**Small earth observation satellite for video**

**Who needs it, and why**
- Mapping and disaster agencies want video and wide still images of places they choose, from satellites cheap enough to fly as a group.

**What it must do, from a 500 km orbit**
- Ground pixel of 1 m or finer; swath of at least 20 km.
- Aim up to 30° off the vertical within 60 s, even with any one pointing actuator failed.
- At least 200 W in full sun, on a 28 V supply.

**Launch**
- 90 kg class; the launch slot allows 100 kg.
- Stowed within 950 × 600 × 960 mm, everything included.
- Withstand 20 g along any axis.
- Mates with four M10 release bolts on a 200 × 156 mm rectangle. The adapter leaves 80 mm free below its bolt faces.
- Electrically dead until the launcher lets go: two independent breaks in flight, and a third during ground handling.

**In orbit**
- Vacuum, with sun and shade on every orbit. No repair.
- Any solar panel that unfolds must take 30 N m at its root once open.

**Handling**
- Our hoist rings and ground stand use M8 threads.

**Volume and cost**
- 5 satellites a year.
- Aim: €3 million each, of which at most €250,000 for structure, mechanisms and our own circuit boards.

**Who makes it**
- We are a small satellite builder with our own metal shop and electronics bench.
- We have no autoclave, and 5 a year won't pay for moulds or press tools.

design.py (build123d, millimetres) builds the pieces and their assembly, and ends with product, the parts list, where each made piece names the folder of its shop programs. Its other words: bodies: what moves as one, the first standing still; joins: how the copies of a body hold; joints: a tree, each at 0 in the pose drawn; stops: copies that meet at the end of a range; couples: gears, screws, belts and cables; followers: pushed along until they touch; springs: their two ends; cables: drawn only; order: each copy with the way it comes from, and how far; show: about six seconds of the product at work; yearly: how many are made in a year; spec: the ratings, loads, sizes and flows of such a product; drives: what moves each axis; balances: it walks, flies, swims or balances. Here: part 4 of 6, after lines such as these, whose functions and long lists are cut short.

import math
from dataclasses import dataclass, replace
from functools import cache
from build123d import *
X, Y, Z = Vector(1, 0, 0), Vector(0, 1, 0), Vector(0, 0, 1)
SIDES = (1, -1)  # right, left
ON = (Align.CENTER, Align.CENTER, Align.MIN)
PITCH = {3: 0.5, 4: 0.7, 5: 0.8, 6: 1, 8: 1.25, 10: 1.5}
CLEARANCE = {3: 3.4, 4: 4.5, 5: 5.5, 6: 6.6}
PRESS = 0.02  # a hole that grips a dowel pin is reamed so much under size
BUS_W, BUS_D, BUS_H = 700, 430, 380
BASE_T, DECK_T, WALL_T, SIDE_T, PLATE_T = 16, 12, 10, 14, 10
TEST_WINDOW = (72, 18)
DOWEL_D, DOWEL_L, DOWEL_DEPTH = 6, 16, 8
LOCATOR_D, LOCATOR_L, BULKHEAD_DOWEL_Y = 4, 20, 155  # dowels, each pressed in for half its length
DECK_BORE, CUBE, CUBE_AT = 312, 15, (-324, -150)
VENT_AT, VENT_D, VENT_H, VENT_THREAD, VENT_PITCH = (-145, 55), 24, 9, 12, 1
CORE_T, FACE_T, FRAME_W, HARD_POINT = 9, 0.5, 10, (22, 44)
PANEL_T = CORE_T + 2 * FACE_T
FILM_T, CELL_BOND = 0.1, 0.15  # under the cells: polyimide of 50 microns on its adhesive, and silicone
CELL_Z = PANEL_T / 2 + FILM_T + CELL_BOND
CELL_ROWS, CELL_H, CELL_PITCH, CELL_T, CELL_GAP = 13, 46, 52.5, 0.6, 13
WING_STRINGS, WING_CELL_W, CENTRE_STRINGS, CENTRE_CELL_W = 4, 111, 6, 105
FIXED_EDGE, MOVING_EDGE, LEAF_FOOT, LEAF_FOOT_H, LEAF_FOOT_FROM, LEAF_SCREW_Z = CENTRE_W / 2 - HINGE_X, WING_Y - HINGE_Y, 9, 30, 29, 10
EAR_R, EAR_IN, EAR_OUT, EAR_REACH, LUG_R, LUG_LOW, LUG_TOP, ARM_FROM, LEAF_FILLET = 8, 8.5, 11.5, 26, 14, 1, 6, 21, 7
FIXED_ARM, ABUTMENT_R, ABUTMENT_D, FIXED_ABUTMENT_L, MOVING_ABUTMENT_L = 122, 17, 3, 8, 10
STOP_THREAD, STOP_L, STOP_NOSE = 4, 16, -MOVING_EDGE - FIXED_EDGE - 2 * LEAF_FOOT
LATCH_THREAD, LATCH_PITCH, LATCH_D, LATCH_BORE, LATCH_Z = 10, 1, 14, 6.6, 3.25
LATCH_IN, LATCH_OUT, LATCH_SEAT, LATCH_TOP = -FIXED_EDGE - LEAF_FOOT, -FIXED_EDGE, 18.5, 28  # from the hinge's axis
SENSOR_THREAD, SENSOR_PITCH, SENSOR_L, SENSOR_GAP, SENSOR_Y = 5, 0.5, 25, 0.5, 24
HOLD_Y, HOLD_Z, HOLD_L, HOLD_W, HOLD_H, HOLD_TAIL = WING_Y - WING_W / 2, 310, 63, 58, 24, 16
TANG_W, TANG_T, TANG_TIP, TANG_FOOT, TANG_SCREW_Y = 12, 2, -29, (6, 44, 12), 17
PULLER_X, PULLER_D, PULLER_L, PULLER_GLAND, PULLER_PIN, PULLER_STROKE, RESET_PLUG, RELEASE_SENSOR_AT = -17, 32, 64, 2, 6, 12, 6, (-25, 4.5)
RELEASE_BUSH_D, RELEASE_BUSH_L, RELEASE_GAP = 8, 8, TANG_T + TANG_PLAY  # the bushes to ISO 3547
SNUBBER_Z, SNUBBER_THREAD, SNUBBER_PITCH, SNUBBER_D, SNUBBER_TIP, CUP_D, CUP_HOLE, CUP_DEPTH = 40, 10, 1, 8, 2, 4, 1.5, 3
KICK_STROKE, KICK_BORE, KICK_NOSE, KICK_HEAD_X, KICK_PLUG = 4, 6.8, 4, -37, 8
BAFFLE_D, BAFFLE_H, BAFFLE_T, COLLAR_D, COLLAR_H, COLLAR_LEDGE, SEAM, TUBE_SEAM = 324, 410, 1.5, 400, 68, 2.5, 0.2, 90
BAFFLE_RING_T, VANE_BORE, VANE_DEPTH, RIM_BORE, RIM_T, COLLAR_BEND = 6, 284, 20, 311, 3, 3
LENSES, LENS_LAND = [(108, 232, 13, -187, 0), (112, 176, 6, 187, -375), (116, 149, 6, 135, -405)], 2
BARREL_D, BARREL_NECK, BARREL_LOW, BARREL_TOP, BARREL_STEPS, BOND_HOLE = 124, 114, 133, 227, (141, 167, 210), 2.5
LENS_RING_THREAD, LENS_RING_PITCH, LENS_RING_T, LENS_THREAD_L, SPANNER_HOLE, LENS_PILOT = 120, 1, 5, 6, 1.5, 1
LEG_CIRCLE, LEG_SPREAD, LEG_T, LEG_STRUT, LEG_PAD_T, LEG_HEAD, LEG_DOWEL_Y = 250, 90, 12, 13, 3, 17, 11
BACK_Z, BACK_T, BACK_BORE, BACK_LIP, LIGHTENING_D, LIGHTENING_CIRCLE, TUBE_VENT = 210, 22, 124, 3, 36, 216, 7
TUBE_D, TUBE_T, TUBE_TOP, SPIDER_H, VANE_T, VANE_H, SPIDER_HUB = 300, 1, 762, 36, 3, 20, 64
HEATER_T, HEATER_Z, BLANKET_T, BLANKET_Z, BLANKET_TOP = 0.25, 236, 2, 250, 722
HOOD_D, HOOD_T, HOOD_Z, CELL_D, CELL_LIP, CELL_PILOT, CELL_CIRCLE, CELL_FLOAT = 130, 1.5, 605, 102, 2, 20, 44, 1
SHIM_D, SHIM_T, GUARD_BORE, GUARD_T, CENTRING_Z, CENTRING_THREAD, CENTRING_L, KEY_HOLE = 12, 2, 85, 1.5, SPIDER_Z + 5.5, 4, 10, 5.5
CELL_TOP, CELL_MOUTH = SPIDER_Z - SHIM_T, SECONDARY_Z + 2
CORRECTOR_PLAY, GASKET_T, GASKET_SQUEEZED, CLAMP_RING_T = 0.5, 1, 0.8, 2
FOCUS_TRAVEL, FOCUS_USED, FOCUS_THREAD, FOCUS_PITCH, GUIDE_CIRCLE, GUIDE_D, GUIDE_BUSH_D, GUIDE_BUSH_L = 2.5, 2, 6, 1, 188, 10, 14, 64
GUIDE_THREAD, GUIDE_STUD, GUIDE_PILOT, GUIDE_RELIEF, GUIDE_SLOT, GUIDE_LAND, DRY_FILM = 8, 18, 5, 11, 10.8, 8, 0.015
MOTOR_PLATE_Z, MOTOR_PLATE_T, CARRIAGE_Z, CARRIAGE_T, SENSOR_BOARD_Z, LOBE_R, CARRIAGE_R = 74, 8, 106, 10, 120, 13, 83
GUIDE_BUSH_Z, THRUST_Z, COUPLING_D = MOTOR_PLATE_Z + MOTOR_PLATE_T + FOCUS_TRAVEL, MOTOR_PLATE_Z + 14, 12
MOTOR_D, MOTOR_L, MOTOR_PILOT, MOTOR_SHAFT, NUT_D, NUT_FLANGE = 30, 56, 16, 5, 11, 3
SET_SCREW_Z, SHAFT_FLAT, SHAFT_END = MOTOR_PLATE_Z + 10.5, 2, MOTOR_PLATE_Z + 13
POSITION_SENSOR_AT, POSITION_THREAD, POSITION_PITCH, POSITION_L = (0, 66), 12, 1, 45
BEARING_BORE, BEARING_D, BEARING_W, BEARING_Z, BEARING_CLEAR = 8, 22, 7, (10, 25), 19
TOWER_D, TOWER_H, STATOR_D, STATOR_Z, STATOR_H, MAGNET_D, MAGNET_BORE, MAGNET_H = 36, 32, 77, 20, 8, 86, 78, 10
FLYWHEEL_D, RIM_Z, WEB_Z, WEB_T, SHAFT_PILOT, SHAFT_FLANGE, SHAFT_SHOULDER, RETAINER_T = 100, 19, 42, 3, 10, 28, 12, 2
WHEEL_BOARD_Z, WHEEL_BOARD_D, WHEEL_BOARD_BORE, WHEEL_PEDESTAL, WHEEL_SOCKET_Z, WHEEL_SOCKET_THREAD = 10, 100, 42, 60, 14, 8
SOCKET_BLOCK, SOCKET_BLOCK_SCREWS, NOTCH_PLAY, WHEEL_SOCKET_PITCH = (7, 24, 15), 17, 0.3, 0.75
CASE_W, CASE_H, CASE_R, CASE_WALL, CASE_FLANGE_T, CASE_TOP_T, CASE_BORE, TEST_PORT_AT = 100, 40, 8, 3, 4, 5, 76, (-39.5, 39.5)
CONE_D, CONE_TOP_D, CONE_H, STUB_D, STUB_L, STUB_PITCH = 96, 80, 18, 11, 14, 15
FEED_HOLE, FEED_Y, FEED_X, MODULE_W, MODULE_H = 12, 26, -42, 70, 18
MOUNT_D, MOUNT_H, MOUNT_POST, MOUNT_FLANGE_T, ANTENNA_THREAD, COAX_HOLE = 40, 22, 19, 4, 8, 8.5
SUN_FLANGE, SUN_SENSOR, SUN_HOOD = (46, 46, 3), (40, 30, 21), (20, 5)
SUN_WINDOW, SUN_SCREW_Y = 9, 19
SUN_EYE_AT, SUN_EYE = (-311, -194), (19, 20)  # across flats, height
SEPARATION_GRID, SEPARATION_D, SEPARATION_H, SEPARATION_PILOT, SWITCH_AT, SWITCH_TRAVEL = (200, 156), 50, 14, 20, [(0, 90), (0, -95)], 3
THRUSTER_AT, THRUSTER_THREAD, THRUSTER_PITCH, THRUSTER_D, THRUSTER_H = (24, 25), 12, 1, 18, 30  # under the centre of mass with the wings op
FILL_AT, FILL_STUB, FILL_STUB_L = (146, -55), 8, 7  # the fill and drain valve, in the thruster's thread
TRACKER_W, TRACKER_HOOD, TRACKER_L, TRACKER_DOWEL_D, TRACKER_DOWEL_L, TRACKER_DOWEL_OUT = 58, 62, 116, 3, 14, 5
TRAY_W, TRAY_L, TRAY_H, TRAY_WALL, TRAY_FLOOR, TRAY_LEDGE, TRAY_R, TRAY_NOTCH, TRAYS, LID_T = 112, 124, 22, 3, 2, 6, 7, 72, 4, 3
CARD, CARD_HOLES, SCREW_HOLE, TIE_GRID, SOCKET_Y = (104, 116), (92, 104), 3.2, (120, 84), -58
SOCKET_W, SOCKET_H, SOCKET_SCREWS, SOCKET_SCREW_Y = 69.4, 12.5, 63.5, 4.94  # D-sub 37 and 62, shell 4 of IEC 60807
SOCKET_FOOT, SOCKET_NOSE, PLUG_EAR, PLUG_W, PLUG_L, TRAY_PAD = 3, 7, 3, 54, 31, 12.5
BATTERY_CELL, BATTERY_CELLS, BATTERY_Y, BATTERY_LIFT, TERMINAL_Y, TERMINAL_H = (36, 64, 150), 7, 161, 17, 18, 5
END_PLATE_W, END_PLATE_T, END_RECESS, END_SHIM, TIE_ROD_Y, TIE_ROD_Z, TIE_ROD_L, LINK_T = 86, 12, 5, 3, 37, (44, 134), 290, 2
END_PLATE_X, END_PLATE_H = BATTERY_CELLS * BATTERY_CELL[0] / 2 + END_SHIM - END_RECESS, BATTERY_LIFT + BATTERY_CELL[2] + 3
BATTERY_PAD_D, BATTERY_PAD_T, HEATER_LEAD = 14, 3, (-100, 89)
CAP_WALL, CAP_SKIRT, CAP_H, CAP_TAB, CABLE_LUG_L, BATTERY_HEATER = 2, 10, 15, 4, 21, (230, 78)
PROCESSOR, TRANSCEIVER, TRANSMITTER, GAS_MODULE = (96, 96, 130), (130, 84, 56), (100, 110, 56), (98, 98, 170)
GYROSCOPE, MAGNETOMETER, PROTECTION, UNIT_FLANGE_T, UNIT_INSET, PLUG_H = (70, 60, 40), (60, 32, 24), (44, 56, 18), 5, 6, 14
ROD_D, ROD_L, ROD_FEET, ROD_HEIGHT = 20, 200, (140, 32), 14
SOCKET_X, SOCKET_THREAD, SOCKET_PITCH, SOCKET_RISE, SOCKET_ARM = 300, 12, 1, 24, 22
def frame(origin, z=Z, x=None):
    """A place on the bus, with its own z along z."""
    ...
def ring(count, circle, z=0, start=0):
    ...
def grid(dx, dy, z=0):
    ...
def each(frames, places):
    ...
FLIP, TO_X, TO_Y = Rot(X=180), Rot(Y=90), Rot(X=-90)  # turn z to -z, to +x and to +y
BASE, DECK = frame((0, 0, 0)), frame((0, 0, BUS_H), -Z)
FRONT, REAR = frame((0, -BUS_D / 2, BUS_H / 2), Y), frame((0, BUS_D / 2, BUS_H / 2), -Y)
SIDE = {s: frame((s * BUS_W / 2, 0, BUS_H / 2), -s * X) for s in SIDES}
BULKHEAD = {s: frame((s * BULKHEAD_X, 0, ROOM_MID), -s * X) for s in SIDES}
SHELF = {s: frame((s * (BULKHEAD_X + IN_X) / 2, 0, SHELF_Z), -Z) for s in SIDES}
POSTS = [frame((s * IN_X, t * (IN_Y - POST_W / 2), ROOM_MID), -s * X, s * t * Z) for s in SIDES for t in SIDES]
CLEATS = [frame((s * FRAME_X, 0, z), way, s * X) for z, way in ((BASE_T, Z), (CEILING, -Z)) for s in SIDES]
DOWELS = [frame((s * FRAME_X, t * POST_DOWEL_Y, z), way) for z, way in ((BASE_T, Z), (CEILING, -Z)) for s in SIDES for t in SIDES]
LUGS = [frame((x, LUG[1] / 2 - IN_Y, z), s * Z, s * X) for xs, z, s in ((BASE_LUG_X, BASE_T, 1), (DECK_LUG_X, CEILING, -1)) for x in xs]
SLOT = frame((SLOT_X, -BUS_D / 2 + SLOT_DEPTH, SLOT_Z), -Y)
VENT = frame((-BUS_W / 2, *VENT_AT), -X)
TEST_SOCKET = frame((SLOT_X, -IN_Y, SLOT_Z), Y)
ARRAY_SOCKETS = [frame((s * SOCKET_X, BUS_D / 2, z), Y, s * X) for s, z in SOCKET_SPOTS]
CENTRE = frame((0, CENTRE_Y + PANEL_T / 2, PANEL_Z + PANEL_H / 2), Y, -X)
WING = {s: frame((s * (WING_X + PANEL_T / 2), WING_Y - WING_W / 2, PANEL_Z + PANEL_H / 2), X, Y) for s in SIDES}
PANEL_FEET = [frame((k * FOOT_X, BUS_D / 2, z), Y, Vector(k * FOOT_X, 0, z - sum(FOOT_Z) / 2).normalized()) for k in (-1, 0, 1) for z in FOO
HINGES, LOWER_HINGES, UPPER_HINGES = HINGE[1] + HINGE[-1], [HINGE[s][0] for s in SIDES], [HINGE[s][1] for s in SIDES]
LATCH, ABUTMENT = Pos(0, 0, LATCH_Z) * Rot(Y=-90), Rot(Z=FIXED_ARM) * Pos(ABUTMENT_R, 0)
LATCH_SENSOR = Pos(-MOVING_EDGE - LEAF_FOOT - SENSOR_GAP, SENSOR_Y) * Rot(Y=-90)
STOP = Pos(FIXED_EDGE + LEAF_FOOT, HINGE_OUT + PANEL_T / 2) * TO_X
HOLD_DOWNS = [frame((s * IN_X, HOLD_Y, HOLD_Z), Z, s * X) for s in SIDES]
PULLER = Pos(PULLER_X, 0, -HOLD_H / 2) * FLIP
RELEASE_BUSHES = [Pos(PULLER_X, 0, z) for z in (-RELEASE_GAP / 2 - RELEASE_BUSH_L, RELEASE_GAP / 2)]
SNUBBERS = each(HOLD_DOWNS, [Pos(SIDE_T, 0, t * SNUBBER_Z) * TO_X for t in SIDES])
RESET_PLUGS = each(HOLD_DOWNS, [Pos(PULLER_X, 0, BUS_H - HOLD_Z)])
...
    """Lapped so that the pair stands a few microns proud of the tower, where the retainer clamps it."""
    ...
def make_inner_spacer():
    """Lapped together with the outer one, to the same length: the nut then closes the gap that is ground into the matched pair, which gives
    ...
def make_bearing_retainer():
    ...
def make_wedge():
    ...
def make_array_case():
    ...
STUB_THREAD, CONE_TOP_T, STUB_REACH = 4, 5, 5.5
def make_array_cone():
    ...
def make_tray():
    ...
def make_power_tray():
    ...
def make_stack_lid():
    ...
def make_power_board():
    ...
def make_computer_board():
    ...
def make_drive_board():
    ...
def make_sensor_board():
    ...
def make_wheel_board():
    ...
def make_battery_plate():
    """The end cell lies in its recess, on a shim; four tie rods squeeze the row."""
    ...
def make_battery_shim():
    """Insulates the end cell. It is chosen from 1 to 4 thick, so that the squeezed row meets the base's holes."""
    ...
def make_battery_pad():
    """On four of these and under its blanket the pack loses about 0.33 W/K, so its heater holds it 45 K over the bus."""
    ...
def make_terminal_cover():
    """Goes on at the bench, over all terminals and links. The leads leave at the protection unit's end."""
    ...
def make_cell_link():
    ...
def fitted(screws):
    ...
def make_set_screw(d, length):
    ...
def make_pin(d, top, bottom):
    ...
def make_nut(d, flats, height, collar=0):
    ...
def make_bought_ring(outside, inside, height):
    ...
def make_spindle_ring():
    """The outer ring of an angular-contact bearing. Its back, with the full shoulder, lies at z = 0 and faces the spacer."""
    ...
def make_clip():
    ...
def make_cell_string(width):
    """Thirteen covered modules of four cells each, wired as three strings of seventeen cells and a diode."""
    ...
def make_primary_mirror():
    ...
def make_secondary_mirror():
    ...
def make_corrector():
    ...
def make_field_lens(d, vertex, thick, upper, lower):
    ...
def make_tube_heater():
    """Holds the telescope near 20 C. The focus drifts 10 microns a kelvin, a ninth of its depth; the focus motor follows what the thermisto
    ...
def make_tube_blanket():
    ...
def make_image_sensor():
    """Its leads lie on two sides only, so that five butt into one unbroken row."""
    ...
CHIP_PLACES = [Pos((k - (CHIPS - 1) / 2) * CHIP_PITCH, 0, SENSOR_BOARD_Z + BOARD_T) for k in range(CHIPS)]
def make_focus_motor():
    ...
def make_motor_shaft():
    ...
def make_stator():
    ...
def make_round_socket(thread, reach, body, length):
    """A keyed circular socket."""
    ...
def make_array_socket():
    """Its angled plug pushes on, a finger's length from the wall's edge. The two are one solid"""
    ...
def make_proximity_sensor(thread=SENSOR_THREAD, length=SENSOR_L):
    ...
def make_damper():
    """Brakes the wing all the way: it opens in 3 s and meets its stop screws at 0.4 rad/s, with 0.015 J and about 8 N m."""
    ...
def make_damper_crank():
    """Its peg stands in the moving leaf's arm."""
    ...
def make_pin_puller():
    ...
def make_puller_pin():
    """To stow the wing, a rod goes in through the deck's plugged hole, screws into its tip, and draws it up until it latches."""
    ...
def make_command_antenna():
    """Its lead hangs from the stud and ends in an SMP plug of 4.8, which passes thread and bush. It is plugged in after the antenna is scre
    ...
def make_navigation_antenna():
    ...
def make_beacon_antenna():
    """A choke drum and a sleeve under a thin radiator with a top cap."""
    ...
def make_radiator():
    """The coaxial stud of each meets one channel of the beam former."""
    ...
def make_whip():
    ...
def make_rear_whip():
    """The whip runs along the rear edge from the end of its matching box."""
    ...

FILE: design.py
@cache
def make_sun_sensor():
    """A case on a flange, with a hooded window on top and one at its end. Its lead leaves from the underside."""
    length, width, height = SUN_SENSOR
    hood, proud = SUN_HOOD
    top, end = Pos(0, 0, height), Pos(length / 2, 0, (height + SUN_FLANGE[2]) / 2 - 1) * TO_X
    with BuildPart() as sensor:
        Box(*SUN_SENSOR, align=ON)
        chamfer(faces().sort_by(Axis.Z)[-1].edges(), 2)
        with BuildSketch():
            RectangleRounded(*SUN_FLANGE[:2], 3)
        extrude(amount=SUN_FLANGE[2])
        with Locations(top):
            Cone(hood / 2, hood / 2 - 2, proud, align=ON)
        boss([end], SUN_WINDOW + 4, 3, 0)
        block([top], SUN_WINDOW, SUN_WINDOW, proud, 1, Mode.SUBTRACT)
        bore([end], SUN_WINDOW, 3, 1)
        pass_holes(SUN_SCREWS)
    return sensor.part


@cache
def make_sun_eye():
    """The coarse sensor, by which the satellite finds the sun after separation."""
    flats, height = SUN_EYE
    with BuildPart() as eye:
        with BuildSketch():
            RegularPolygon(flats / 2, 6, major_radius=False)
        extrude(amount=height - 5)
        revolve(half_section((0, -BASE_T), (ANTENNA_THREAD, -BASE_T, 0.8), (ANTENNA_THREAD, 0), (flats - 2, 0), (flats - 2, height, 1), (SUN_WINDOW, height), (SUN_WINDOW, height - 2), (0, height - 2)), Axis.Z)
    return eye.part


@cache
def make_separation_switch():
    """The launcher's adapter presses its plunger in, level with the feet."""
    with BuildPart() as switch:
        boss([Pos()], 14, 20, 0)
        boss([Pos()], ANTENNA_THREAD, 0, -BASE_T - 4)
        boss([Pos()], 5, 0, -BASE_T - SEPARATION_H - SWITCH_TRAVEL)
    return switch.part


@cache
def make_star_tracker():
    with BuildPart() as tracker:
        revolve(half_section((48, 0), (50, 0), (50, 30), (38, TRACKER_HOOD), (0, TRACKER_HOOD), (0, TRACKER_HOOD - 6), (22, TRACKER_HOOD - 6)), Axis.Z)
        block([Pos()], TRACKER_W, TRACKER_W - 4, TRACKER_L, TRACKER_HOOD)
        block([Pos()], 30, 12, TRACKER_L + PLUG_H, TRACKER_L)
        tap_holes(TRACKER_SCREWS)
        bore(TRACKER_DOWELS, TRACKER_DOWEL_D + PRESS, 0, -6)
    return tracker.part


@cache
def make_alignment_cube():
    with BuildPart() as cube:
        Box(CUBE, CUBE, CUBE, align=ON)
    return cube.part


@cache
def make_unit(size):
    """A ribbed box on a flange."""
    length, width, height = size
    with BuildPart() as unit:
        Box(length, width, UNIT_FLANGE_T, align=ON)
        Box(length - 4 * UNIT_INSET, width, height, align=ON)
        block([Pos(0, k * width / 5) for k in (-1, 0, 1)], length, 3, height, 0)
        block(grid(0, width / 2), length - 40, 14, height + PLUG_H, height)
        bore(unit_feet(size), CLEARANCE[4], 0, -UNIT_FLANGE_T)
    return unit.part


@cache
def make_gas_module():
    length, width, height = GAS_MODULE
    with BuildPart() as module:
        boss([Pos()], width - 4, height, 30)
        fillet(edges().filter_by(GeomType.CIRCLE), 36)
        Box(length, width, UNIT_FLANGE_T, align=ON)
        boss([Pos()], width - 24, 46, 0)
        block([Pos(0, width / 2 - 12)], 26, 24, 24, 10)
        bore(unit_feet(GAS_MODULE), CLEARANCE[4], 0, -UNIT_FLANGE_T)
    return module.part


@cache
def make_thruster():
    with BuildPart() as valve:
        revolve(half_section((0, -4), (9, -BASE_T), (THRUSTER_THREAD, -BASE_T, 0.5), (THRUSTER_THREAD, 0), (THRUSTER_D, 0), (THRUSTER_D, THRUSTER_H, 1), (0, THRUSTER_H)), Axis.Z)
        add(make_nut(THRUSTER_THREAD, THRUSTER_D + 1, 6))
    return valve.part


@cache
def make_fill_valve():
    """Its stub stands out under the base, where the tank is filled, vented and leak-checked with the bus closed."""
    tip = -BASE_T - FILL_STUB_L
    with BuildPart() as valve:
        revolve(half_section((3, tip), (FILL_STUB, tip, 0.7), (FILL_STUB, -BASE_T), (THRUSTER_THREAD, -BASE_T, 0.5), (THRUSTER_THREAD, 0), (THRUSTER_D, 0), (THRUSTER_D, 24, 1), (0, 24), (0, -4), (3, -4)), Axis.Z)
        add(make_nut(THRUSTER_THREAD, THRUSTER_D + 1, 6))
    return valve.part


@cache
def make_valve_cap():
    """The valve's second seal, screwed down on the stub's end."""
    with BuildPart() as cap:
        add(make_nut(FILL_STUB, 11, FILL_STUB_L + 1))
        boss([Pos()], FILL_STUB, 2, 0)
    return cap.part


@cache
def make_wall_unit(size):
    with BuildPart() as unit:
        Box(*size, align=ON)
        fillet(edges().filter_by(Axis.Z), 5)
        block([Pos(-size[0] / 2, 0)], 2 * PLUG_H, 20, size[2] - 6, size[2] - 18)
        tap_holes(WALL_UNIT_SCREWS)
    return unit.part


@cache
def make_torque_rod():
    with BuildPart() as rod:
        boss([Pos(0, 0, ROD_HEIGHT) * TO_X], ROD_D, ROD_L / 2, -ROD_L / 2)
        block(grid(ROD_FEET[0], 0), 12, ROD_FEET[1] + 10, UNIT_FLANGE_T, 0)
        block(grid(ROD_FEET[0], 0), 12, ROD_D + 3, ROD_HEIGHT + ROD_D / 2 + 2, 0)
        pass_holes(ROD_SCREWS)
    return rod.part


@cache
def make_beam_former():
    ceiling = CASE_H - CASE_TOP_T
    with BuildPart() as module:
        block([Pos()], MODULE_W, MODULE_W, ceiling, ceiling - MODULE_H)
        boss([Pos()], CASE_BORE - 6, CASE_H + CONE_H - STUB_REACH, ceiling)
        pass_holes(CONE_SCREWS)
    return module.part


@cache
def make_battery_cell():
    thick, width, height = BATTERY_CELL
    with BuildPart() as cell:
        with BuildSketch(Plane.YZ):
            with Locations((0, height / 2)):
                RectangleRounded(width, height, 6.5)
        extrude(amount=thick / 2, both=True)
        boss(grid(0, 2 * TERMINAL_Y), 12, TERMINAL_Z, height)
        tap_holes(TERMINAL_SCREWS)
    return cell.part


@cache
def make_cable_lug():
    barrel = 6.5
    with BuildPart() as lug:
        with BuildSketch(Pos(4, 0)):
            SlotCenterToCenter(8, 9)
        extrude(amount=LINK_T)
        boss([Pos(0, 0, barrel / 2) * TO_X], barrel, CABLE_LUG_L, 7)
        bore([Pos()], CLEARANCE[4], LINK_T, 0)
    return lug.part


@cache
def make_battery_heater():
    with BuildPart() as heater:
        Box(*BATTERY_HEATER, HEATER_T, align=ON)
        Box(24, 12, 6, align=ON)
    return heater.part


@cache
def make_battery_blanket():
    """Wraps the pack between its end plates, up to the terminal cover, and is taped under the cells."""
    length, inside, top = 2 * END_PLATE_X - 1, 2 * TIE_ROD_Y + 6, END_PLATE_H - 1
    with BuildPart() as blanket:
        block([Pos()], length, inside + 2 * BLANKET_T, top, BATTERY_LIFT - BLANKET_T)
        block([Pos()], length, inside, top, BATTERY_LIFT, Mode.SUBTRACT)
        bore([Pos(HEATER_LEAD[0], 0, HEATER_LEAD[1]) * Rot(X=90)], 6, inside, 0)
    return blanket.part


@cache
def make_protection_unit():
    length, width, height = PROTECTION
    with BuildPart() as unit:
        Box(length, width, PROTECTION_SCREWS.grip, align=ON)
        Box(length, width - 16, height, align=ON)
        pass_holes(PROTECTION_SCREWS)
    return unit.part


@cache
def make_test_socket():
    """Drawn ready for flight: the tagged safety pin stands 25 out of the wall, so the cover goes on only once it is pulled."""
    with BuildPart() as socket:
        Box(TEST_WINDOW[0] + 22, TEST_WINDOW[1] + 6, TEST_SCREWS.grip, align=ON)
        block([Pos(-11, 0)], 40, 11, 14, -5)
        block([Pos(23, 0)], 18, 11, 14, -5)
        bore([Pos(23, 0)], 5, 9, -5)
        pass_holes(TEST_SCREWS)
    return socket.part


@cache
def make_card_socket():
    """A D-sub at a card's edge, with two feet and two screw locks."""
    with BuildPart() as socket:
        block([Pos(0, 6)], SOCKET_W, 12, SOCKET_H, 0)
        block([Pos(0, 7.5) * p for p in grid(SOCKET_W, 0)], SOCKET_W - PLUG_W, 12, SOCKET_H, SOCKET_FOOT, Mode.SUBTRACT)
        block([Pos(0, -SOCKET_NOSE / 2)], PLUG_W - 2, SOCKET_NOSE, SOCKET_H / 2 + 4, SOCKET_H / 2 - 4)
        boss(JACK_SCREWS.places, 5, -PLUG_EAR, -PLUG_EAR - SOCKET_NOSE)
        bore(JACK_SCREWS.places, JACK_SCREWS.d, -PLUG_EAR, -JACK_SCREWS.length - 1)
        bore(SOCKET_FOOT_SCREWS.places, SCREW_HOLE, 0, -SOCKET_FOOT)
    return socket.part


@cache
def make_card_plug():
    """Its shell goes over the socket's nose, and two jackscrews through its ears lock it."""
    with BuildPart() as plug:
        block([Pos(0, -(PLUG_L + 1) / 2)], PLUG_W, PLUG_L - 1, SOCKET_H + 1, -1)
        block([Pos(0, -SOCKET_NOSE - PLUG_EAR / 2)], SOCKET_W, PLUG_EAR, SOCKET_H, 0)
        block([Pos(0, -SOCKET_NOSE / 2)], PLUG_W - 1.8, SOCKET_NOSE, SOCKET_H / 2 + 4.1, SOCKET_H / 2 - 4.1, Mode.SUBTRACT)
        pass_holes(JACK_SCREWS)
    return plug.part


def strings(count, width):
    return [Pos((k - (count - 1) / 2) * (width + CELL_GAP), 0, CELL_Z) for k in range(count)]


WINGS, WHEEL_PLACES, SKIN_Z = [WING[s] for s in SIDES], list(WHEELS.values()), (CORE_T + FACE_T) / 2
SPINDLE_BEARINGS = each(WHEEL_PLACES, [Pos(0, 0, BEARING_Z[0] + BEARING_W) * FLIP, Pos(0, 0, BEARING_Z[1])])
CELL_SIDES = [WING[1], WING[-1] * FLIP]
WASHERS = each(WHEEL_PLACES, [Pos(0, 0, BEARING_Z[0] - WASHER_T)]) + [frame((0, 0, THRUST_Z + BEARING_W))]
ANTENNAS = each(MOUNTS, [Pos(0, 0, MOUNT_H)])
TIE_NUTS = each(END_PLATES, [p * Pos(0, 0, END_PLATE_T) for p in TIE_RODS])
PROXIMITY_SENSORS = each(LOWER_HINGES, [LATCH_SENSOR]) + each(HOLD_DOWNS, [Pos(*RELEASE_SENSOR_AT, TANG_T / 2 + SENSOR_GAP)])

SENSOR_DEPTHS = [LATCH_SENSOR.position.X - FIXED_EDGE] * 2 + [(HOLD_H - TANG_T) / 2 - SENSOR_GAP] * 2  # set by their threads and lock nuts
STOP_PLACES = each(HINGES, [STOP])
STUD_PLACES = each([STACK], STACK_STUDS.places)
SCREWS = {
    "Front screw": FRONT_SCREWS,
    "Rear screw": REAR_SCREWS,
    "Side screw": SIDE_SCREWS,
    "Bonding screw": BONDING_SCREWS,
    "Earth screw": EARTH_SCREWS,
    "Base screw": BASE_SCREWS,
    "Deck screw": DECK_SCREWS,
    "Post screw": POST_SCREWS,
    "Lug screw": LUG_SCREWS.on(LUGS),
    "Lug wall screw": LUG_WALL_SCREWS.on(LUGS),
    "Shelf screw": SHELF_SCREWS,
    "Test cover screw": COVER_SCREWS.on([SLOT]),
    "Test socket screw": TEST_SCREWS.on([TEST_SOCKET]),
    "Foot screw": FOOT_SCREWS.on(PANEL_FEET),
    "Panel screw": PANEL_SCREWS.on(PANEL_FEET),
    "Fixed leaf screw": FIXED_SCREWS.on(HINGES),
    "Moving leaf screw": MOVING_SCREWS.on(HINGES),
    "Damper screw": DAMPER_SCREWS.on(LOWER_HINGES),
    "Tang screw": TANG_SCREWS.on(HOLD_DOWNS),
    "Hold-down screw": HOLD_SCREWS.on(HOLD_DOWNS),
    "Puller screw": PULLER_SCREWS.on(HOLD_DOWNS),
    "Baffle screw": BAFFLE_SCREWS,
    "Leg screw": LEG_SCREWS.on(LEGS),
    "Back plate screw": BACK_SCREWS.on(LEGS),
    "Hub screw": HUB_SCREWS.on([AXIS]),
    "Barrel screw": BARREL_SCREWS.on([AXIS]),
    "Tube screw": TUBE_SCREWS.on([AXIS]),
    "Secondary screw": CELL_SCREWS.on([AXIS]),
    "Guard screw": GUARD_SCREWS.on([AXIS]),
    "Corrector screw": CLAMP_SCREWS.on([AXIS]),
    "Guide screw": GUIDE_SCREWS.on([AXIS]),
    "Motor screw": MOTOR_SCREWS.on([AXIS]),
    "Housing screw": HOUSING_SCREWS.on([AXIS]),
    "Cowl screw": COWL_SCREWS.on([AXIS]),
    "Nut screw": NUT_SCREWS.on([AXIS]),
    "Sensor board screw": SENSOR_BOARD_SCREWS.on([AXIS]),
    "Wheel screw": WHEEL_SCREWS.on(WHEEL_PLACES),
    "Wheel cover screw": WHEEL_COVER_SCREWS.on(WHEEL_PLACES),
    "Socket block screw": BLOCK_SCREWS.on(each(WHEEL_PLACES, [WHEEL_BLOCK])),
    "Wheel board screw": WHEEL_BOARD_SCREWS.on(WHEEL_PLACES),
    "Retainer screw": RETAINER_SCREWS.on(WHEEL_PLACES),
    "Flywheel screw": FLYWHEEL_SCREWS.on(WHEEL_PLACES),
    "Wedge screw": WEDGE_SCREWS.on(WEDGES),
    "Case screw": CASE_SCREWS.on(ARRAYS),
    "Cone screw": CONE_SCREWS.on(ARRAYS),
    "Mount screw": MOUNT_SCREWS.on(MOUNTS),
    "Fitting screw": FITTING_SCREWS.on(FITTINGS),
    "Sun sensor screw": SUN_SCREWS.on(SUN_SENSORS),
    "Separation foot screw": SEPARATION_SCREWS.on(SEPARATION_FEET),
    "Stand screw": STAND_SCREWS.on(TRACKER_STANDS),
    "Tracker screw": TRACKER_SCREWS.on(TRACKERS),
    "Card screw": CARD_SCREWS.on(TRAY_PLACES),
    "Socket screw": SOCKET_FOOT_SCREWS.on(CARD_SOCKETS),
    "Jackscrew": JACK_SCREWS.on(CARD_SOCKETS),
    "Battery screw": END_PLATE_SCREWS.on(END_PLATES),
    "Terminal screw": TERMINAL_SCREWS.on(CELL_PLACES),
    "Terminal cover screw": CAP_SCREWS.on([BATTERY]),
    "Protection screw": PROTECTION_SCREWS.on([PROTECTION_AT]),
    "Unit screw": UNIT_SCREWS,
    "Wall unit screw": WALL_UNIT_SCREWS.on(WALL_UNITS),
    "Rod screw": ROD_SCREWS.on(RODS),
}

if __name__ == "__main__":
    assembly = Compound(children=[
        BASE * make_base(),  # Base-1
        DECK * make_deck(),  # Deck-1
        FRONT * make_front_wall(),  # Front wall-1
        REAR * make_rear_wall(),  # Rear wall-1
        SIDE[1] * make_right_wall(),  # Right wall-1
        SIDE[-1] * make_left_wall(),  # Left wall-1
        SIDE[1] * make_right_blanket(),  # Right blanket-1
        SIDE[-1] * make_left_blanket(),  # Left blanket-1
        VENT * make_vent_cap(),  # Vent cap-1
        BULKHEAD[1] * make_right_bulkhead(),  # Right bulkhead-1
        BULKHEAD[-1] * make_left_bulkhead(),  # Left bulkhead-1
        SHELF[1] * make_right_shelf(),  # Right shelf-1
        SHELF[-1] * make_left_shelf(),  # Left shelf-1
        *[p * make_corner_post() for p in POSTS],  # Corner post
        *[p * make_cleat() for p in CLEATS],  # Cleat
        *[p * make_wall_lug() for p in LUGS],  # Wall lug
        *[p * Pos(0, 0, 2 - DOWEL_DEPTH) * make_pin(DOWEL_D, DOWEL_L, 0) for p in DOWELS],  # Post dowel
        *[p * Pos(0, 0, -LOCATOR_L / 2) * make_pin(LOCATOR_D, LOCATOR_L, 0) for p in ROUND_DOWELS],  # Locating dowel
        *[p * make_diamond_pin() for p in DIAMOND_PINS],  # Diamond pin
        *[p * make_base_bush() for p in BASE_LEADS],  # Base bush
        *[p * make_deck_bush() for p in DECK_LEADS],  # Deck bush
        SLOT * make_test_cover(),  # Test cover-1
        TEST_SOCKET * make_test_socket(),  # Test socket-1
        *[p * make_array_socket() for p in ARRAY_SOCKETS],  # Array socket
        frame((*CUBE_AT, BUS_H)) * make_alignment_cube(),  # Alignment cube-1
        *[p * make_separation_foot() for p in SEPARATION_FEET],  # Separation foot
        *[p * make_separation_switch() for p in SWITCHES],  # Separation switch
        *[p * make_antenna_mount() for p in MOUNTS],  # Antenna mount
        *[p * make_antenna_saddle() for p in SADDLES],  # Antenna saddle
        *[p * make_command_antenna() for p in ANTENNAS],  # Command antenna
        *[p * SADDLE_TOP * make_navigation_antenna() for p in SADDLES[:2]],  # Navigation antenna
        SADDLES[2] * SADDLE_TOP * make_beacon_antenna(),  # Beacon antenna-1
        WHIP * make_whip(),  # Whip antenna-1
        REAR_WHIP * make_rear_whip(),  # Rear whip antenna-1
        *[p * make_sensor_bracket() for p in BRACKETS],  # Sensor bracket
        SUN_EYE_PLACE * make_sun_eye(),  # Coarse sun sensor-1
        *[p * make_sun_sensor() for p in SUN_SENSORS],  # Sun sensor
        *[p * make_tracker_stand() for p in TRACKER_STANDS],  # Tracker stand
        *[p * make_star_tracker() for p in TRACKERS],  # Star tracker
        *[p * Pos(0, 0, -TRACKER_DOWEL_OUT) * make_pin(TRACKER_DOWEL_D, TRACKER_DOWEL_L, 0) for p in each(TRACKERS, TRACKER_DOWELS[:1])],  # Tracker dowel
        *[p * make_tracker_diamond_pin() for p in each(TRACKERS, TRACKER_DOWELS[1:])],  # Tracker diamond pin
        *[p * make_panel_foot() for p in PANEL_FEET],  # Panel foot
        CENTRE * make_centre_frame(),  # Centre frame-1
        CENTRE * make_centre_core(),  # Centre core-1
        CENTRE * Pos(0, 0, -SKIN_Z) * make_centre_skin(),  # Centre back-1
        CENTRE * Pos(0, 0, SKIN_Z) * make_centre_skin(),  # Centre face-1
        CENTRE * Pos(0, 0, (PANEL_T + FILM_T) / 2) * make_centre_film(),  # Centre film-1
        *[CENTRE * p * make_plain_insert() for p in CENTRE_INSERTS],  # Plain insert
        *[CENTRE * p * make_cell_string(CENTRE_CELL_W) for p in strings(CENTRE_STRINGS, CENTRE_CELL_W)],  # Centre string
        *[p * make_wing_frame() for p in WINGS],  # Wing frame
        *[p * make_wing_core() for p in WINGS],  # Wing core
        *[WING[s] * Pos(0, 0, -s * SKIN_Z) * make_wing_back() for s in SIDES],  # Wing back
        *[WING[s] * Pos(0, 0, s * SKIN_Z) * make_wing_face() for s in SIDES],  # Wing face
        *[WING[s] * Pos(0, 0, s * (PANEL_T + FILM_T) / 2) * make_wing_film() for s in SIDES],  # Wing film
        *[p * WING_INSERT * make_tapped_insert() for p in WINGS],  # Tapped insert
        *[p * make_cell_string(WING_CELL_W) for p in each(CELL_SIDES, strings(WING_STRINGS, WING_CELL_W))],  # Wing string
        *[p * make_fixed_leaf() for p in HINGES],  # Fixed leaf
        *[p * make_moving_leaf() for p in HINGES],  # Moving leaf
        *[p * make_locating_bush() for p in LOWER_HINGES],  # Locating bush
        *[p * make_floating_bush() for p in UPPER_HINGES],  # Floating bush
        *[p * make_hinge_pin() for p in HINGES],  # Hinge pin
        *[p * Pos(0, 0, -EAR_OUT - CLIP_T - 0.08) * Rot(Z=FIXED_ARM) * make_clip() for p in HINGES],  # Hinge clip
        *[p * make_hinge_spring() for p in HINGES],  # Hinge spring
        *[p * ABUTMENT * Pos(0, 0, -EAR_OUT) * make_pin(ABUTMENT_D, FIXED_ABUTMENT_L, 0) for p in HINGES],  # Fixed spring pin
        *[p * Pos(ABUTMENT_R, 0, LUG_TOP - MOVING_ABUTMENT_L) * make_pin(ABUTMENT_D, MOVING_ABUTMENT_L, 0) for p in HINGES],  # Moving spring pin
        *[p * make_damper() for p in LOWER_HINGES],  # Damper
        *[p * make_damper_crank() for p in LOWER_HINGES],  # Damper crank
        *[p * Pos(0, 0, STOP_NOSE) * make_set_screw(STOP_THREAD, STOP_L) for p in STOP_PLACES],  # Stop screw
        *[p * make_nut(STOP_THREAD, 7, 2.2) for p in STOP_PLACES],  # Stop nut
        *[p * LATCH * make_latch_barrel() for p in HINGES],  # Latch barrel
        *[p * LATCH * make_latch_pin() for p in HINGES],  # Latch pin
        *[p * LATCH * Pos(0, 0, LATCH_SEAT) * make_latch_spring() for p in HINGES],  # Latch spring
        *[p * make_proximity_sensor() for p in PROXIMITY_SENSORS[:2]],  # Latch sensor
        *[p * make_proximity_sensor() for p in PROXIMITY_SENSORS[2:]],  # Proximity sensor
        *[p * Pos(0, 0, depth) * make_nut(SENSOR_THREAD, 8, 2.5) for p, depth in zip(PROXIMITY_SENSORS, SENSOR_DEPTHS)],  # Sensor nut
        *[p * make_hold_down_block() for p in HOLD_DOWNS],  # Hold-down block
        *[p * make_bought_ring(RELEASE_BUSH_D + 0.03, PULLER_PIN + 0.06, RELEASE_BUSH_L) for p in each(HOLD_DOWNS, RELEASE_BUSHES)],  # Release bush
        *[p * make_tang() for p in HOLD_DOWNS],  # Tang
        *[p * make_snubber() for p in SNUBBERS],  # Snubber
        *[p * make_set_screw(RESET_PLUG, 8) for p in RESET_PLUGS],  # Reset plug
        *[p * PULLER * make_pin_puller() for p in HOLD_DOWNS],  # Pin puller
        *[p * PULLER * make_puller_pin() for p in HOLD_DOWNS],  # Puller pin
        *[p * TO_X * make_kick_plunger() for p in HOLD_DOWNS],  # Kick plunger
        *[p * Pos(KICK_PLUG - HOLD_L, 0) * TO_X * make_kick_spring() for p in HOLD_DOWNS],  # Kick spring
        *[p * Pos(-HOLD_L, 0) * Rot(Y=-90) * make_set_screw(KICK_PLUG, KICK_PLUG) for p in HOLD_DOWNS],  # Kick plug
        frame((0, 0, BUS_H)) * make_baffle_ring(),  # Baffle ring-1
        frame((0, 0, BUS_H)) * make_baffle_tube(),  # Baffle tube-1
        frame((0, 0, BUS_H + COLLAR_H - BAFFLE_T), -Z) * make_baffle_collar(),  # Baffle collar-1
        frame((0, 0, BUS_H + BAFFLE_H - VANE_DEPTH)) * make_baffle_vane(),  # Baffle vane-1
        frame((0, 0, BUS_H + BAFFLE_H - RIM_T)) * make_baffle_rim(),  # Baffle rim-1
        *[p * make_telescope_leg() for p in LEGS],  # Telescope leg
        *[p * Pos(0, 0, BACK_Z - LEG_PAD_T - BASE_T) * make_leg_pad() for p in LEGS],  # Leg pad
        AXIS * make_back_plate(),  # Back plate-1
        AXIS * make_mirror_hub(),  # Mirror hub-1
        AXIS * make_primary_mirror(),  # Primary mirror-1
        AXIS * make_primary_shade(),  # Primary shade-1
        AXIS * make_metering_tube(),  # Metering tube-1
        frame((0, 0, HEATER_Z)) * make_tube_heater(),  # Tube heater-1
        frame((0, 0, BLANKET_Z)) * make_tube_blanket(),  # Tube blanket-1
        AXIS * make_spider(),  # Spider-1
        AXIS * make_secondary_cell(),  # Secondary cell-1
        *[AXIS * p * make_secondary_shim() for p in ring(3, CELL_CIRCLE, CELL_TOP)],  # Secondary shim
        *[AXIS * p * make_secondary_washer() for p in ring(3, CELL_CIRCLE, CELL_SEAT)],  # Secondary washer
        *[AXIS * p * Pos(0, 0, CENTRING_L) * make_set_screw(CENTRING_THREAD, CENTRING_L) for p in CENTRING],  # Centring screw

        frame((0, 0, CELL_MOUTH - GUARD_T)) * make_mirror_guard(),  # Mirror guard-1
        frame((0, 0, HOOD_Z)) * make_secondary_shade(),  # Secondary shade-1
        AXIS * make_secondary_mirror(),  # Secondary mirror-1
        AXIS * make_corrector(),  # Corrector-1
        frame((0, 0, TUBE_TOP - GASKET_SQUEEZED)) * make_corrector_gasket(),  # Corrector gasket-1
        frame((0, 0, TUBE_TOP)) * make_clamp_ring(),  # Corrector ring-1
        AXIS * make_lens_barrel(),  # Lens barrel-1
        AXIS * make_field_lens(*LENSES[0]),  # Field lens-1
        AXIS * make_field_lens(*LENSES[1]),  # Middle field lens-1
        AXIS * make_field_lens(*LENSES[2]),  # Last field lens-1
        AXIS * make_long_spacer(),  # Long lens spacer-1
        AXIS * make_short_spacer(),  # Short lens spacer-1
        frame((0, 0, LENS_LANDS[2][1] - GASKET_T)) * make_lens_gasket(),  # Lens gasket-1
        AXIS * make_lens_ring(),  # Lens ring-1
        *[AXIS * p * make_guide_post() for p in GUIDES],  # Guide post
        AXIS * GUIDES[0] * make_guide_bush(),  # Guide bush-1
        AXIS * GUIDES[1] * TO_MASTER * make_slotted_bush(),  # Slotted bush-1
        AXIS * GUIDES[2] * make_clear_bush(),  # Clear bush-1
        *[AXIS * p * Pos(0, 0, GUIDE_BUSH_Z + GUIDE_BUSH_L) * make_focus_spring() for p in GUIDES],  # Focus spring
        AXIS * make_focus_carriage(),  # Focus carriage-1
        AXIS * make_focus_nut(),  # Focus nut-1
        AXIS * make_sensor_cowl(),  # Sensor cowl-1
        frame((0, 0, SENSOR_BOARD_Z)) * make_sensor_board(),  # Sensor board-1
        *[AXIS * p * make_image_sensor() for p in CHIP_PLACES],  # Image sensor
        AXIS * make_motor_plate(),  # Motor plate-1
        AXIS * make_focus_motor(),  # Focus motor-1
        AXIS * make_motor_shaft(),  # Focus motor shaft-1
        AXIS * make_focus_screw(),  # Focus screw-1
        AXIS * make_thrust_housing(),  # Thrust housing-1
        WASHERS[-1] * Pos(0, 0, WASHER_T) * make_nut(FOCUS_THREAD, 10, 3),  # Thrust nut-1
        POSITION_SENSOR * make_proximity_sensor(POSITION_THREAD, POSITION_L),  # Position sensor-1
        frame((*POSITION_SENSOR_AT, MOTOR_PLATE_Z), -Z) * make_nut(POSITION_THREAD, 18, 6),  # Position sensor nut-1
        AXIS * SET_SCREW * Pos(0, 0, SHAFT_FLAT + 4) * make_set_screw(3, 4),  # Focus set screw-1
        *[p * make_wheel_base() for p in WHEEL_PLACES],  # Wheel base
        *[p * make_spindle_ring() for p in SPINDLE_BEARINGS],  # Spindle outer ring
        *[p * make_bought_ring(12.5, BEARING_BORE, BEARING_W) for p in SPINDLE_BEARINGS],  # Spindle inner ring
        frame((0, 0, THRUST_Z)) * make_bought_ring(BEARING_D, 13, BEARING_W),  # Bearing outer ring-1
        frame((0, 0, THRUST_Z)) * make_bought_ring(12.5, BEARING_BORE, BEARING_W),  # Bearing inner ring-1
        *[p * make_outer_spacer() for p in WHEEL_PLACES],  # Outer spacer
        *[p * make_inner_spacer() for p in WHEEL_PLACES],  # Inner spacer
        *[p * make_bearing_retainer() for p in WHEEL_PLACES + [AXIS * RETAINER]],  # Bearing retainer
        *[p * Pos(0, 0, WHEEL_BOARD_Z) * make_wheel_board() for p in WHEEL_PLACES],  # Wheel board
        *[p * make_stator() for p in WHEEL_PLACES],  # Wheel stator
        *[p * Pos(0, 0, RIM_Z) * make_bought_ring(MAGNET_D, MAGNET_BORE, MAGNET_H) for p in WHEEL_PLACES],  # Wheel rotor
        *[p * make_wheel_shaft() for p in WHEEL_PLACES],  # Wheel shaft
        *[p * make_bought_ring(12, 6.4, WASHER_T) for p in WASHERS],  # Shaft washer
        *[p * FLIP * make_nut(SHAFT_THREAD, 10, 5.2, 1.8) for p in WASHERS[:-1]],  # Shaft nut
        *[p * make_flywheel() for p in WHEEL_PLACES],  # Flywheel
        *[p * make_wheel_cover() for p in WHEEL_PLACES],  # Wheel cover
        *[p * WHEEL_BLOCK * make_socket_block() for p in WHEEL_PLACES],  # Socket block
        *[p * WHEEL_SOCKET * make_round_socket(WHEEL_SOCKET_THREAD, SOCKET_BLOCK[0], 11, 16) for p in WHEEL_PLACES],  # Wheel socket
        *[p * make_wedge() for p in WEDGES],  # Wedge
        *[p * make_array_case() for p in ARRAYS],  # Array case
        *[p * make_array_cone() for p in ARRAYS],  # Array cone
        *[p * make_beam_former() for p in ARRAYS],  # Beam former
        *[p * make_radiator() for p in each(ARRAYS, STUBS)],  # Radiator
        *[p * Pos(*TEST_PORT_AT, CASE_H) * make_round_socket(6, CASE_TOP_T, 12, 9) for p in ARRAYS],  # Test port
        TRAY_PLACES[0] * make_power_tray(),  # Power tray-1
        *[p * make_tray() for p in TRAY_PLACES[1:]],  # Tray
        BOARD_PLACES[0] * make_power_board(),  # Power board-1
        BOARD_PLACES[1] * make_drive_board(),  # Drive board-1
        *[p * make_computer_board() for p in BOARD_PLACES[2:]],  # Computer board
        CARD_SOCKETS[0] * make_card_socket(),  # Load socket-1
        CARD_SOCKETS[0] * make_card_plug(),  # Load plug-1
        *[p * make_card_socket() for p in CARD_SOCKETS[1:]],  # Card socket
        *[p * make_card_plug() for p in CARD_SOCKETS[1:]],  # Card plug
        STACK * Pos(0, 0, TRAYS * TRAY_H) * make_stack_lid(),  # Stack lid-1
        *[p * Pos(0, 0, STUD_END) * make_pin(STACK_STUDS.d, 0, -STACK_STUDS.length - STUD_END) for p in STUD_PLACES],  # Stack stud
        *[p * make_nut(STACK_STUDS.d, 7, 3.2, 1.8) for p in STUD_PLACES],  # Stack nut
        *[p * make_battery_plate() for p in END_PLATES],  # Battery plate
        *[p * make_battery_cell() for p in CELL_PLACES],  # Battery cell
        *[p * make_cell_link() for p in LINKS],  # Cell link
        *[p * make_cable_lug() for p in POLES],  # Cable lug
        *[p * Pos(END_RECESS - END_SHIM, 0, BATTERY_LIFT + BATTERY_CELL[2] / 2) * TO_X * make_battery_shim() for p in END_PLATES],  # Battery shim
        *[p * make_battery_pad() for p in each(END_PLATES, BATTERY_PADS)],  # Battery pad
        BATTERY * make_terminal_cover(),  # Terminal cover-1
        BATTERY * make_battery_blanket(),  # Battery blanket-1
        BATTERY_HEATER_AT * make_battery_heater(),  # Battery heater-1
        *[BATTERY * p * Pos(0, 0, TIE_ROD_L / 2) * make_pin(5, 0, -TIE_ROD_L) for p in TIE_RODS],  # Tie rod
        *[p * make_nut(5, 8, 4.7, 1.5) for p in TIE_NUTS],  # Tie nut
        PROTECTION_AT * make_protection_unit(),  # Battery protection-1
        PROCESSOR_AT * make_unit(PROCESSOR),  # Image processor-1
        TRANSCEIVER_AT * make_unit(TRANSCEIVER),  # Transceiver-1
        TRANSMITTER_AT * make_unit(TRANSMITTER),  # Transmitter-1
        GAS_MODULE_AT * make_gas_module(),  # Cold-gas module-1
        THRUSTER * make_thruster(),  # Thruster-1
        FILL_VALVE * make_fill_valve(),  # Fill valve-1
        FILL_VALVE * Pos(0, 0, -BASE_T - FILL_STUB_L - 2) * make_valve_cap(),  # Valve cap-1
        WALL_UNITS[0] * make_wall_unit(GYROSCOPE),  # Gyroscope-1
        WALL_UNITS[1] * make_wall_unit(MAGNETOMETER),  # Magnetometer-1
        *[p * make_torque_rod() for p in RODS],  # Torque rod
        *fitted(SCREWS["Front screw"]),  # Front screw
        *fitted(SCREWS["Rear screw"]),  # Rear screw
        *fitted(SCREWS["Side screw"]),  # Side screw
        *fitted(SCREWS["Bonding screw"]),  # Bonding screw
        *fitted(SCREWS["Earth screw"]),  # Earth screw
        *fitted(SCREWS["Base screw"]),  # Base screw
        *fitted(SCREWS["Deck screw"]),  # Deck screw
        *fitted(SCREWS["Post screw"]),  # Post screw
        *fitted(SCREWS["Lug screw"]),  # Lug screw
        *fitted(SCREWS["Lug wall screw"]),  # Lug wall screw
        *fitted(SCREWS["Shelf screw"]),  # Shelf screw
        *fitted(SCREWS["Test cover screw"]),  # Test cover screw
        *fitted(SCREWS["Test socket screw"]),  # Test socket screw
        *fitted(SCREWS["Foot screw"]),  # Foot screw
        *fitted(SCREWS["Panel screw"]),  # Panel screw
        *fitted(SCREWS["Fixed leaf screw"]),  # Fixed leaf screw
        *fitted(SCREWS["Moving leaf screw"]),  # Moving leaf screw
        *fitted(SCREWS["Damper screw"]),  # Damper screw
        *fitted(SCREWS["Tang screw"]),  # Tang screw
        *fitted(SCREWS["Hold-down screw"]),  # Hold-down screw
        *fitted(SCREWS["Puller screw"]),  # Puller screw
        *fitted(SCREWS["Baffle screw"]),  # Baffle screw
        *fitted(SCREWS["Leg screw"]),  # Leg screw
        *fitted(SCREWS["Back plate screw"]),  # Back plate screw
        *fitted(SCREWS["Hub screw"]),  # Hub screw
        *fitted(SCREWS["Barrel screw"]),  # Barrel screw
        *fitted(SCREWS["Tube screw"]),  # Tube screw
        *fitted(SCREWS["Secondary screw"]),  # Secondary screw
        *fitted(SCREWS["Guard screw"]),  # Guard screw
        *fitted(SCREWS["Corrector screw"]),  # Corrector screw
        *fitted(SCREWS["Guide screw"]),  # Guide screw
        *fitted(SCREWS["Motor screw"]),  # Motor screw
        *fitted(SCREWS["Housing screw"]),  # Housing screw
        *fitted(SCREWS["Cowl screw"]),  # Cowl screw
        *fitted(SCREWS["Nut screw"]),  # Nut screw
        *fitted(SCREWS["Sensor board screw"]),  # Sensor board screw
        *fitted(SCREWS["Wheel screw"]),  # Wheel screw
        *fitted(SCREWS["Wheel cover screw"]),  # Wheel cover screw
        *fitted(SCREWS["Socket block screw"]),  # Socket block screw
        *fitted(SCREWS["Wheel board screw"]),  # Wheel board screw
        *fitted(SCREWS["Retainer screw"]),  # Retainer screw
        *fitted(SCREWS["Flywheel screw"]),  # Flywheel screw
        *fitted(SCREWS["Wedge screw"]),  # Wedge screw
        *fitted(SCREWS["Case screw"]),  # Case screw
        *fitted(SCREWS["Cone screw"]),  # Cone screw
        *fitted(SCREWS["Mount screw"]),  # Mount screw
        *fitted(SCREWS["Fitting screw"]),  # Fitting screw
        *fitted(SCREWS["Sun sensor screw"]),  # Sun sensor screw
        *fitted(SCREWS["Separation foot screw"]),  # Separation foot screw
        *fitted(SCREWS["Stand screw"]),  # Stand screw
        *fitted(SCREWS["Tracker screw"]),  # Tracker screw
        *fitted(SCREWS["Card screw"]),  # Card screw
        *fitted(SCREWS["Socket screw"]),  # Socket screw
        *fitted(SCREWS["Jackscrew"]),  # Jackscrew
        *fitted(SCREWS["Battery screw"]),  # Battery screw
        *fitted(SCREWS["Terminal screw"]),  # Terminal screw
        *fitted(SCREWS["Terminal cover screw"]),  # Terminal cover screw
        *fitted(SCREWS["Protection screw"]),  # Protection screw
        *fitted(SCREWS["Unit screw"]),  # Unit screw
        *fitted(SCREWS["Wall unit screw"]),  # Wall unit screw
        *fitted(SCREWS["Rod screw"]),  # Rod screw
    ])


# What the pieces are

GOLD, BRONZE_BACK, GREY, BLACK, WHITE, BLUE = "#9f8340 paint", "#94783a paint", "#a4a5ad paint", "#343432 paint", "#eef1f5 paint", "#0b4fa3 plastic"
BRIGHT, STEEL, GOLD_FILM, SILVER = "aluminium", "stainless steel", "#9f8340 plastic", "#c4c5cb paint"
AL, AL7, AL5, SS, TI, CUSN = "aluminium 6061-T6", "aluminium 7075-T6", "aluminium 5052-H32", "stainless steel 303", "titanium grade 2", "phosphor bronze"


def thread(male, d, pitch, place, top, bottom):
    return {"male": male, "d": d, "pitch": pitch, "from": tuple((place * Pos(0, 0, top)).position), "to": tuple((place * Pos(0, 0, bottom)).position)}


def threads_for(screws):
    return [thread(False, screws.d, PITCH[screws.d], p, -screws.grip, -screws.length - 2 * PITCH[screws.d]) for p in screws.places]


def bought(name, grams, finish, material="aluminium", threads=()):
    return {"bought": name, "grams": grams, "finish": finish, "material": material, **({"threads": list(threads)} if threads else {})}


MADE = {
    (AL, GOLD): ["Base", "Deck", "Front wall", "Rear wall", "Right wall", "Left wall", "Centre frame", "Wing frame"],
    (AL, BRIGHT): ["Right bulkhead", "Left bulkhead", "Right shelf", "Left shelf", "Corner post", "Cleat", "Wall lug", "Tracker stand", "Plain insert", "Tapped insert", "Motor plate",
                   "Thrust housing", "Wheel base", "Wheel cover", "Socket block", "Battery plate", "Vent cap"],
    (AL, GREY): ["Antenna mount", "Antenna saddle", "Sensor bracket", "Wedge", "Array case", "Array cone"],
    (AL, BLACK): ["Primary shade", "Secondary shade", "Spider", "Focus carriage", "Sensor cowl", "Tray", "Power tray"],
    (AL, "black anodised aluminium"): ["Long lens spacer", "Short lens spacer", "Lens ring"],
    (AL7, BRIGHT): ["Panel foot", "Fixed leaf", "Moving leaf", "Hold-down block", "Tang", "Snubber"],
    (AL5, BLACK): ["Baffle ring", "Baffle tube", "Baffle collar", "Baffle vane", "Baffle rim", "Corrector ring", "Mirror guard", "Stack lid", "Bearing retainer"],
    (AL5, BRIGHT): ["Secondary shim"],
    (AL5, "black paint"): ["Test cover"],
    (AL5, BRONZE_BACK): ["Centre back", "Wing back"],
    (AL5, WHITE): ["Centre face", "Wing face"],
    (TI, STEEL): ["Separation foot", "Telescope leg", "Back plate", "Mirror hub"],
    (TI, BLACK): ["Lens barrel", "Secondary cell"],
    ("stainless steel 420", STEEL): ["Hinge pin"],
    ("stainless steel 304", STEEL): ["Secondary washer"],
    (SS, STEEL): ["Latch pin", "Kick plunger", "Guide post", "Focus screw", "Flywheel", "Wheel shaft", "Outer spacer", "Inner spacer"],
    ("PTFE", "#f2f0e8 plastic"): ["Base bush", "Deck bush"],
    ("PET", GOLD_FILM): ["Right blanket", "Left blanket"],
    ("phenolic laminate", "#7a4a22 plastic"): ["Leg pad", "Battery shim", "Battery pad"],
    ("PA12", "#e8e2d0 plastic"): ["Terminal cover"],
    ("silicone", "black rubber"): ["Corrector gasket", "Lens gasket"],
    (CUSN, "bronze"): ["Guide bush", "Slotted bush", "Clear bush", "Focus nut", "Latch barrel", "Locating bush", "Floating bush"],
    ("copper", "copper"): ["Cell link"],
    ("stainless spring steel 301", STEEL): ["Hinge spring", "Latch spring", "Kick spring", "Focus spring"],
    ("FR4", "green plastic"): ["Power board", "Drive board", "Computer board", "Sensor board", "Wheel board"],
    ("stainless steel 440C", STEEL): ["Diamond pin", "Tracker diamond pin"],
}
PIECES = {name: {"folder": name.lower().replace(" ", "_").replace("-", "_"), "material": material, "finish": finish} for (material, finish), names in MADE.items() for name in names}
PIECES |= {name: {"bought": f"{s.kind} M{s.d}x{s.length}", "finish": STEEL} for name, s in SCREWS.items()}
for dark in ("Front screw", "Side screw", "Bonding screw", "Hold-down screw", "Wall unit screw", "Test cover screw", "Corrector screw", "Guard screw"):
    PIECES[dark]["finish"] = "blackened steel"
PIECES["Vent cap"]["threads"] = [thread(True, VENT_THREAD, VENT_PITCH, Pos(), VENT_RELIEF, -SIDE_T)]
PIECES["Left wall"]["threads"] = [thread(False, VENT_THREAD, VENT_PITCH, p, 0, -SIDE_T) for p in on_side(-1, [VENT])]
PIECES["Snubber"]["threads"] = [thread(True, SNUBBER_THREAD, SNUBBER_PITCH, Pos(), SNUBBER_TOP, SNUBBER_TOP - PANEL_T)]
PIECES["Tapped insert"]["threads"] = [thread(False, SNUBBER_THREAD, SNUBBER_PITCH, p, CORE_T / 2, -CORE_T / 2) for p in SNUBBER_HOLES]
PIECES["Array cone"]["threads"] = [thread(False, STUB_THREAD, PITCH[STUB_THREAD], p, 0, -CONE_TOP_T) for p in STUBS]
PIECES["Latch barrel"]["threads"] = [thread(True, LATCH_THREAD, LATCH_PITCH, Pos(), LATCH_RELIEF, LATCH_IN)]
PIECES["Fixed leaf"]["threads"] = [thread(False, LATCH_THREAD, LATCH_PITCH, LATCH, LATCH_OUT, LATCH_IN)]
PIECES["Guide post"]["threads"] = [thread(True, GUIDE_THREAD, PITCH[GUIDE_THREAD], Pos(), BACK_Z + GUIDE_STUD, BACK_Z + GUIDE_PILOT + 2.5)]
PIECES["Back plate"]["threads"] = [thread(False, GUIDE_THREAD, PITCH[GUIDE_THREAD], p, BACK_Z + BACK_T, BACK_Z + GUIDE_PILOT + 1) for p in GUIDES]
PIECES["Lens ring"]["threads"] = [thread(True, LENS_RING_THREAD, LENS_RING_PITCH, Pos(), LENS_RING_TOP, LENS_RING_TOP - LENS_RING_T)]
PIECES["Lens barrel"]["threads"] = [thread(False, LENS_RING_THREAD, LENS_RING_PITCH, Pos(), BARREL_LOW + LENS_THREAD_L, BARREL_LOW)]
PIECES["Focus screw"]["threads"] = [thread(True, FOCUS_THREAD, FOCUS_PITCH, Pos(), CARRIAGE_Z + CARRIAGE_T, THRUST_Z + BEARING_W + 1.3)]
PIECES["Focus nut"]["threads"] = [thread(False, FOCUS_THREAD, FOCUS_PITCH, Pos(), CARRIAGE_Z + 7, CARRIAGE_Z - NUT_FLANGE)]

ANTENNA_STUD = [thread(True, ANTENNA_THREAD, PITCH[ANTENNA_THREAD], Pos(), 0, -7)]
BASE_STUD = [thread(True, ANTENNA_THREAD, PITCH[ANTENNA_THREAD], Pos(), 0, -BASE_T)]
SENSOR_STUD = [thread(True, SENSOR_THREAD, SENSOR_PITCH, Pos(), SENSOR_L - 2, 0)]
SCREW_LOCKS = threads_for(JACK_SCREWS)
WHEEL_MOTOR = "frameless brushless motor 86 x 10, 28 V 2 A, 0.03 N m rated, 0.05 peak, 6000 rpm"
FOCUS_MOTOR = "stepper motor 12 V 0.4 A with planetary gearbox 64:1, 0.3 N m"
PIN_PULLER = "resettable shape-memory pin puller actuator 28 V 1.5 A, two circuits, 670 N, 12 mm stroke, hardened pin with dry film"
ROTARY_DAMPER = "rotary viscous damper with side lug and crank, 0.65 N m s/rad, 110 degrees, 5 N m, sealed for vacuum"
SPINDLE_BEARING = "angular-contact ball bearing 708, 8 x 22 x 7, 25 degrees, shielded, of a pair matched back to back for 50 N of preload"
SMALL_SENSOR = "inductive sensor M5, range 1 on all metals, 10 to 30 V 10 mA"
CELL_FILM = "white polyimide insulating film, 50 microns on adhesive, cut to size"
PIECES |= {
    "Post dowel": {"bought": "ISO2338 6x16"},
    "Locating dowel": {"bought": f"ISO2338 {LOCATOR_D}x{LOCATOR_L}"},
    "Tracker dowel": {"bought": f"ISO2338 {TRACKER_DOWEL_D}x{TRACKER_DOWEL_L}"},
    "Fixed spring pin": {"bought": f"ISO2338 {ABUTMENT_D}x{FIXED_ABUTMENT_L}"},
    "Moving spring pin": {"bought": f"ISO2338 {ABUTMENT_D}x{MOVING_ABUTMENT_L}"},
    "Hinge clip": {"bought": "DIN6799 4"},
    "Kick plug": {"bought": "ISO4026 M8x8"},
    "Focus set screw": {"bought": "ISO4026 M3x4"},
    "Centring screw": {"bought": f"ISO4026 M{CENTRING_THREAD}x{CENTRING_L}"},
    "Reset plug": {"bought": f"ISO4026 M{RESET_PLUG}x8"},
    "Thrust nut": {"bought": "ISO4035 M6"},
    "Shaft washer": {"bought": "ISO7089 M6"},
    "Shaft nut": {"bought": "ISO7040 M6"},
    "Tie rod": {"bought": f"ROD M5x{TIE_ROD_L}"},
    "Tie nut": {"bought": "ISO7040 M5"},
    "Stack stud": {"bought": f"ROD M4x{STACK_STUDS.length + STUD_END}"},
    "Stack nut": {"bought": "ISO10511 M4"},
    "Sensor nut": {"bought": "ISO4035 M5x0.5"},
    "Stop screw": {"bought": f"ISO4026 M{STOP_THREAD}x{STOP_L}"},
    "Stop nut": {"bought": f"ISO4035 M{STOP_THREAD}"},
    "Position sensor nut": {"bought": "ISO4035 M12x1"},
    "Damper": bought(ROTARY_DAMPER, 14, BRIGHT),
    "Damper crank": bought(ROTARY_DAMPER, 16, STEEL, "stainless steel"),
    "Release bush": bought("steel-backed PTFE-lined plain bush ISO 3547, 6 x 8 x 8", 1.3, STEEL, "steel"),
    "Spindle outer ring": bought(SPINDLE_BEARING, 8, STEEL, "steel"),
    "Spindle inner ring": bought(SPINDLE_BEARING, 4, STEEL, "steel"),
    "Bearing outer ring": {"bought": "BEARING 608"},
    "Bearing inner ring": {"bought": "BEARING 608"},
    "Wheel stator": bought(WHEEL_MOTOR, 130, "copper", "steel"),
    "Wheel rotor": bought(WHEEL_MOTOR, 78, "blackened steel", "steel"),
    "Wheel socket": bought("keyed circular socket M8, 6 pins, 4 A, with plug", 9, STEEL, threads=[thread(True, WHEEL_SOCKET_THREAD, WHEEL_SOCKET_PITCH, Pos(), 0, -SOCKET_BLOCK[0])]),
    "Array socket": bought("keyed circular socket M12, 4 pins, 63 V 12 A a pin, with angled push-pull plug", 28, STEEL, threads=[thread(True, SOCKET_THREAD, SOCKET_PITCH, Pos(), 0, -WALL_T)]),
    "Test port": bought("SMA test socket with cap", 4, "black plastic", threads=[thread(True, 6, 0.75, Pos(), 0, -CASE_TOP_T)]),
    "Test socket": bought("umbilical D-sub 15 socket, 5 A a pin, with a switch for a remove-before-flight pin", 40, STEEL),
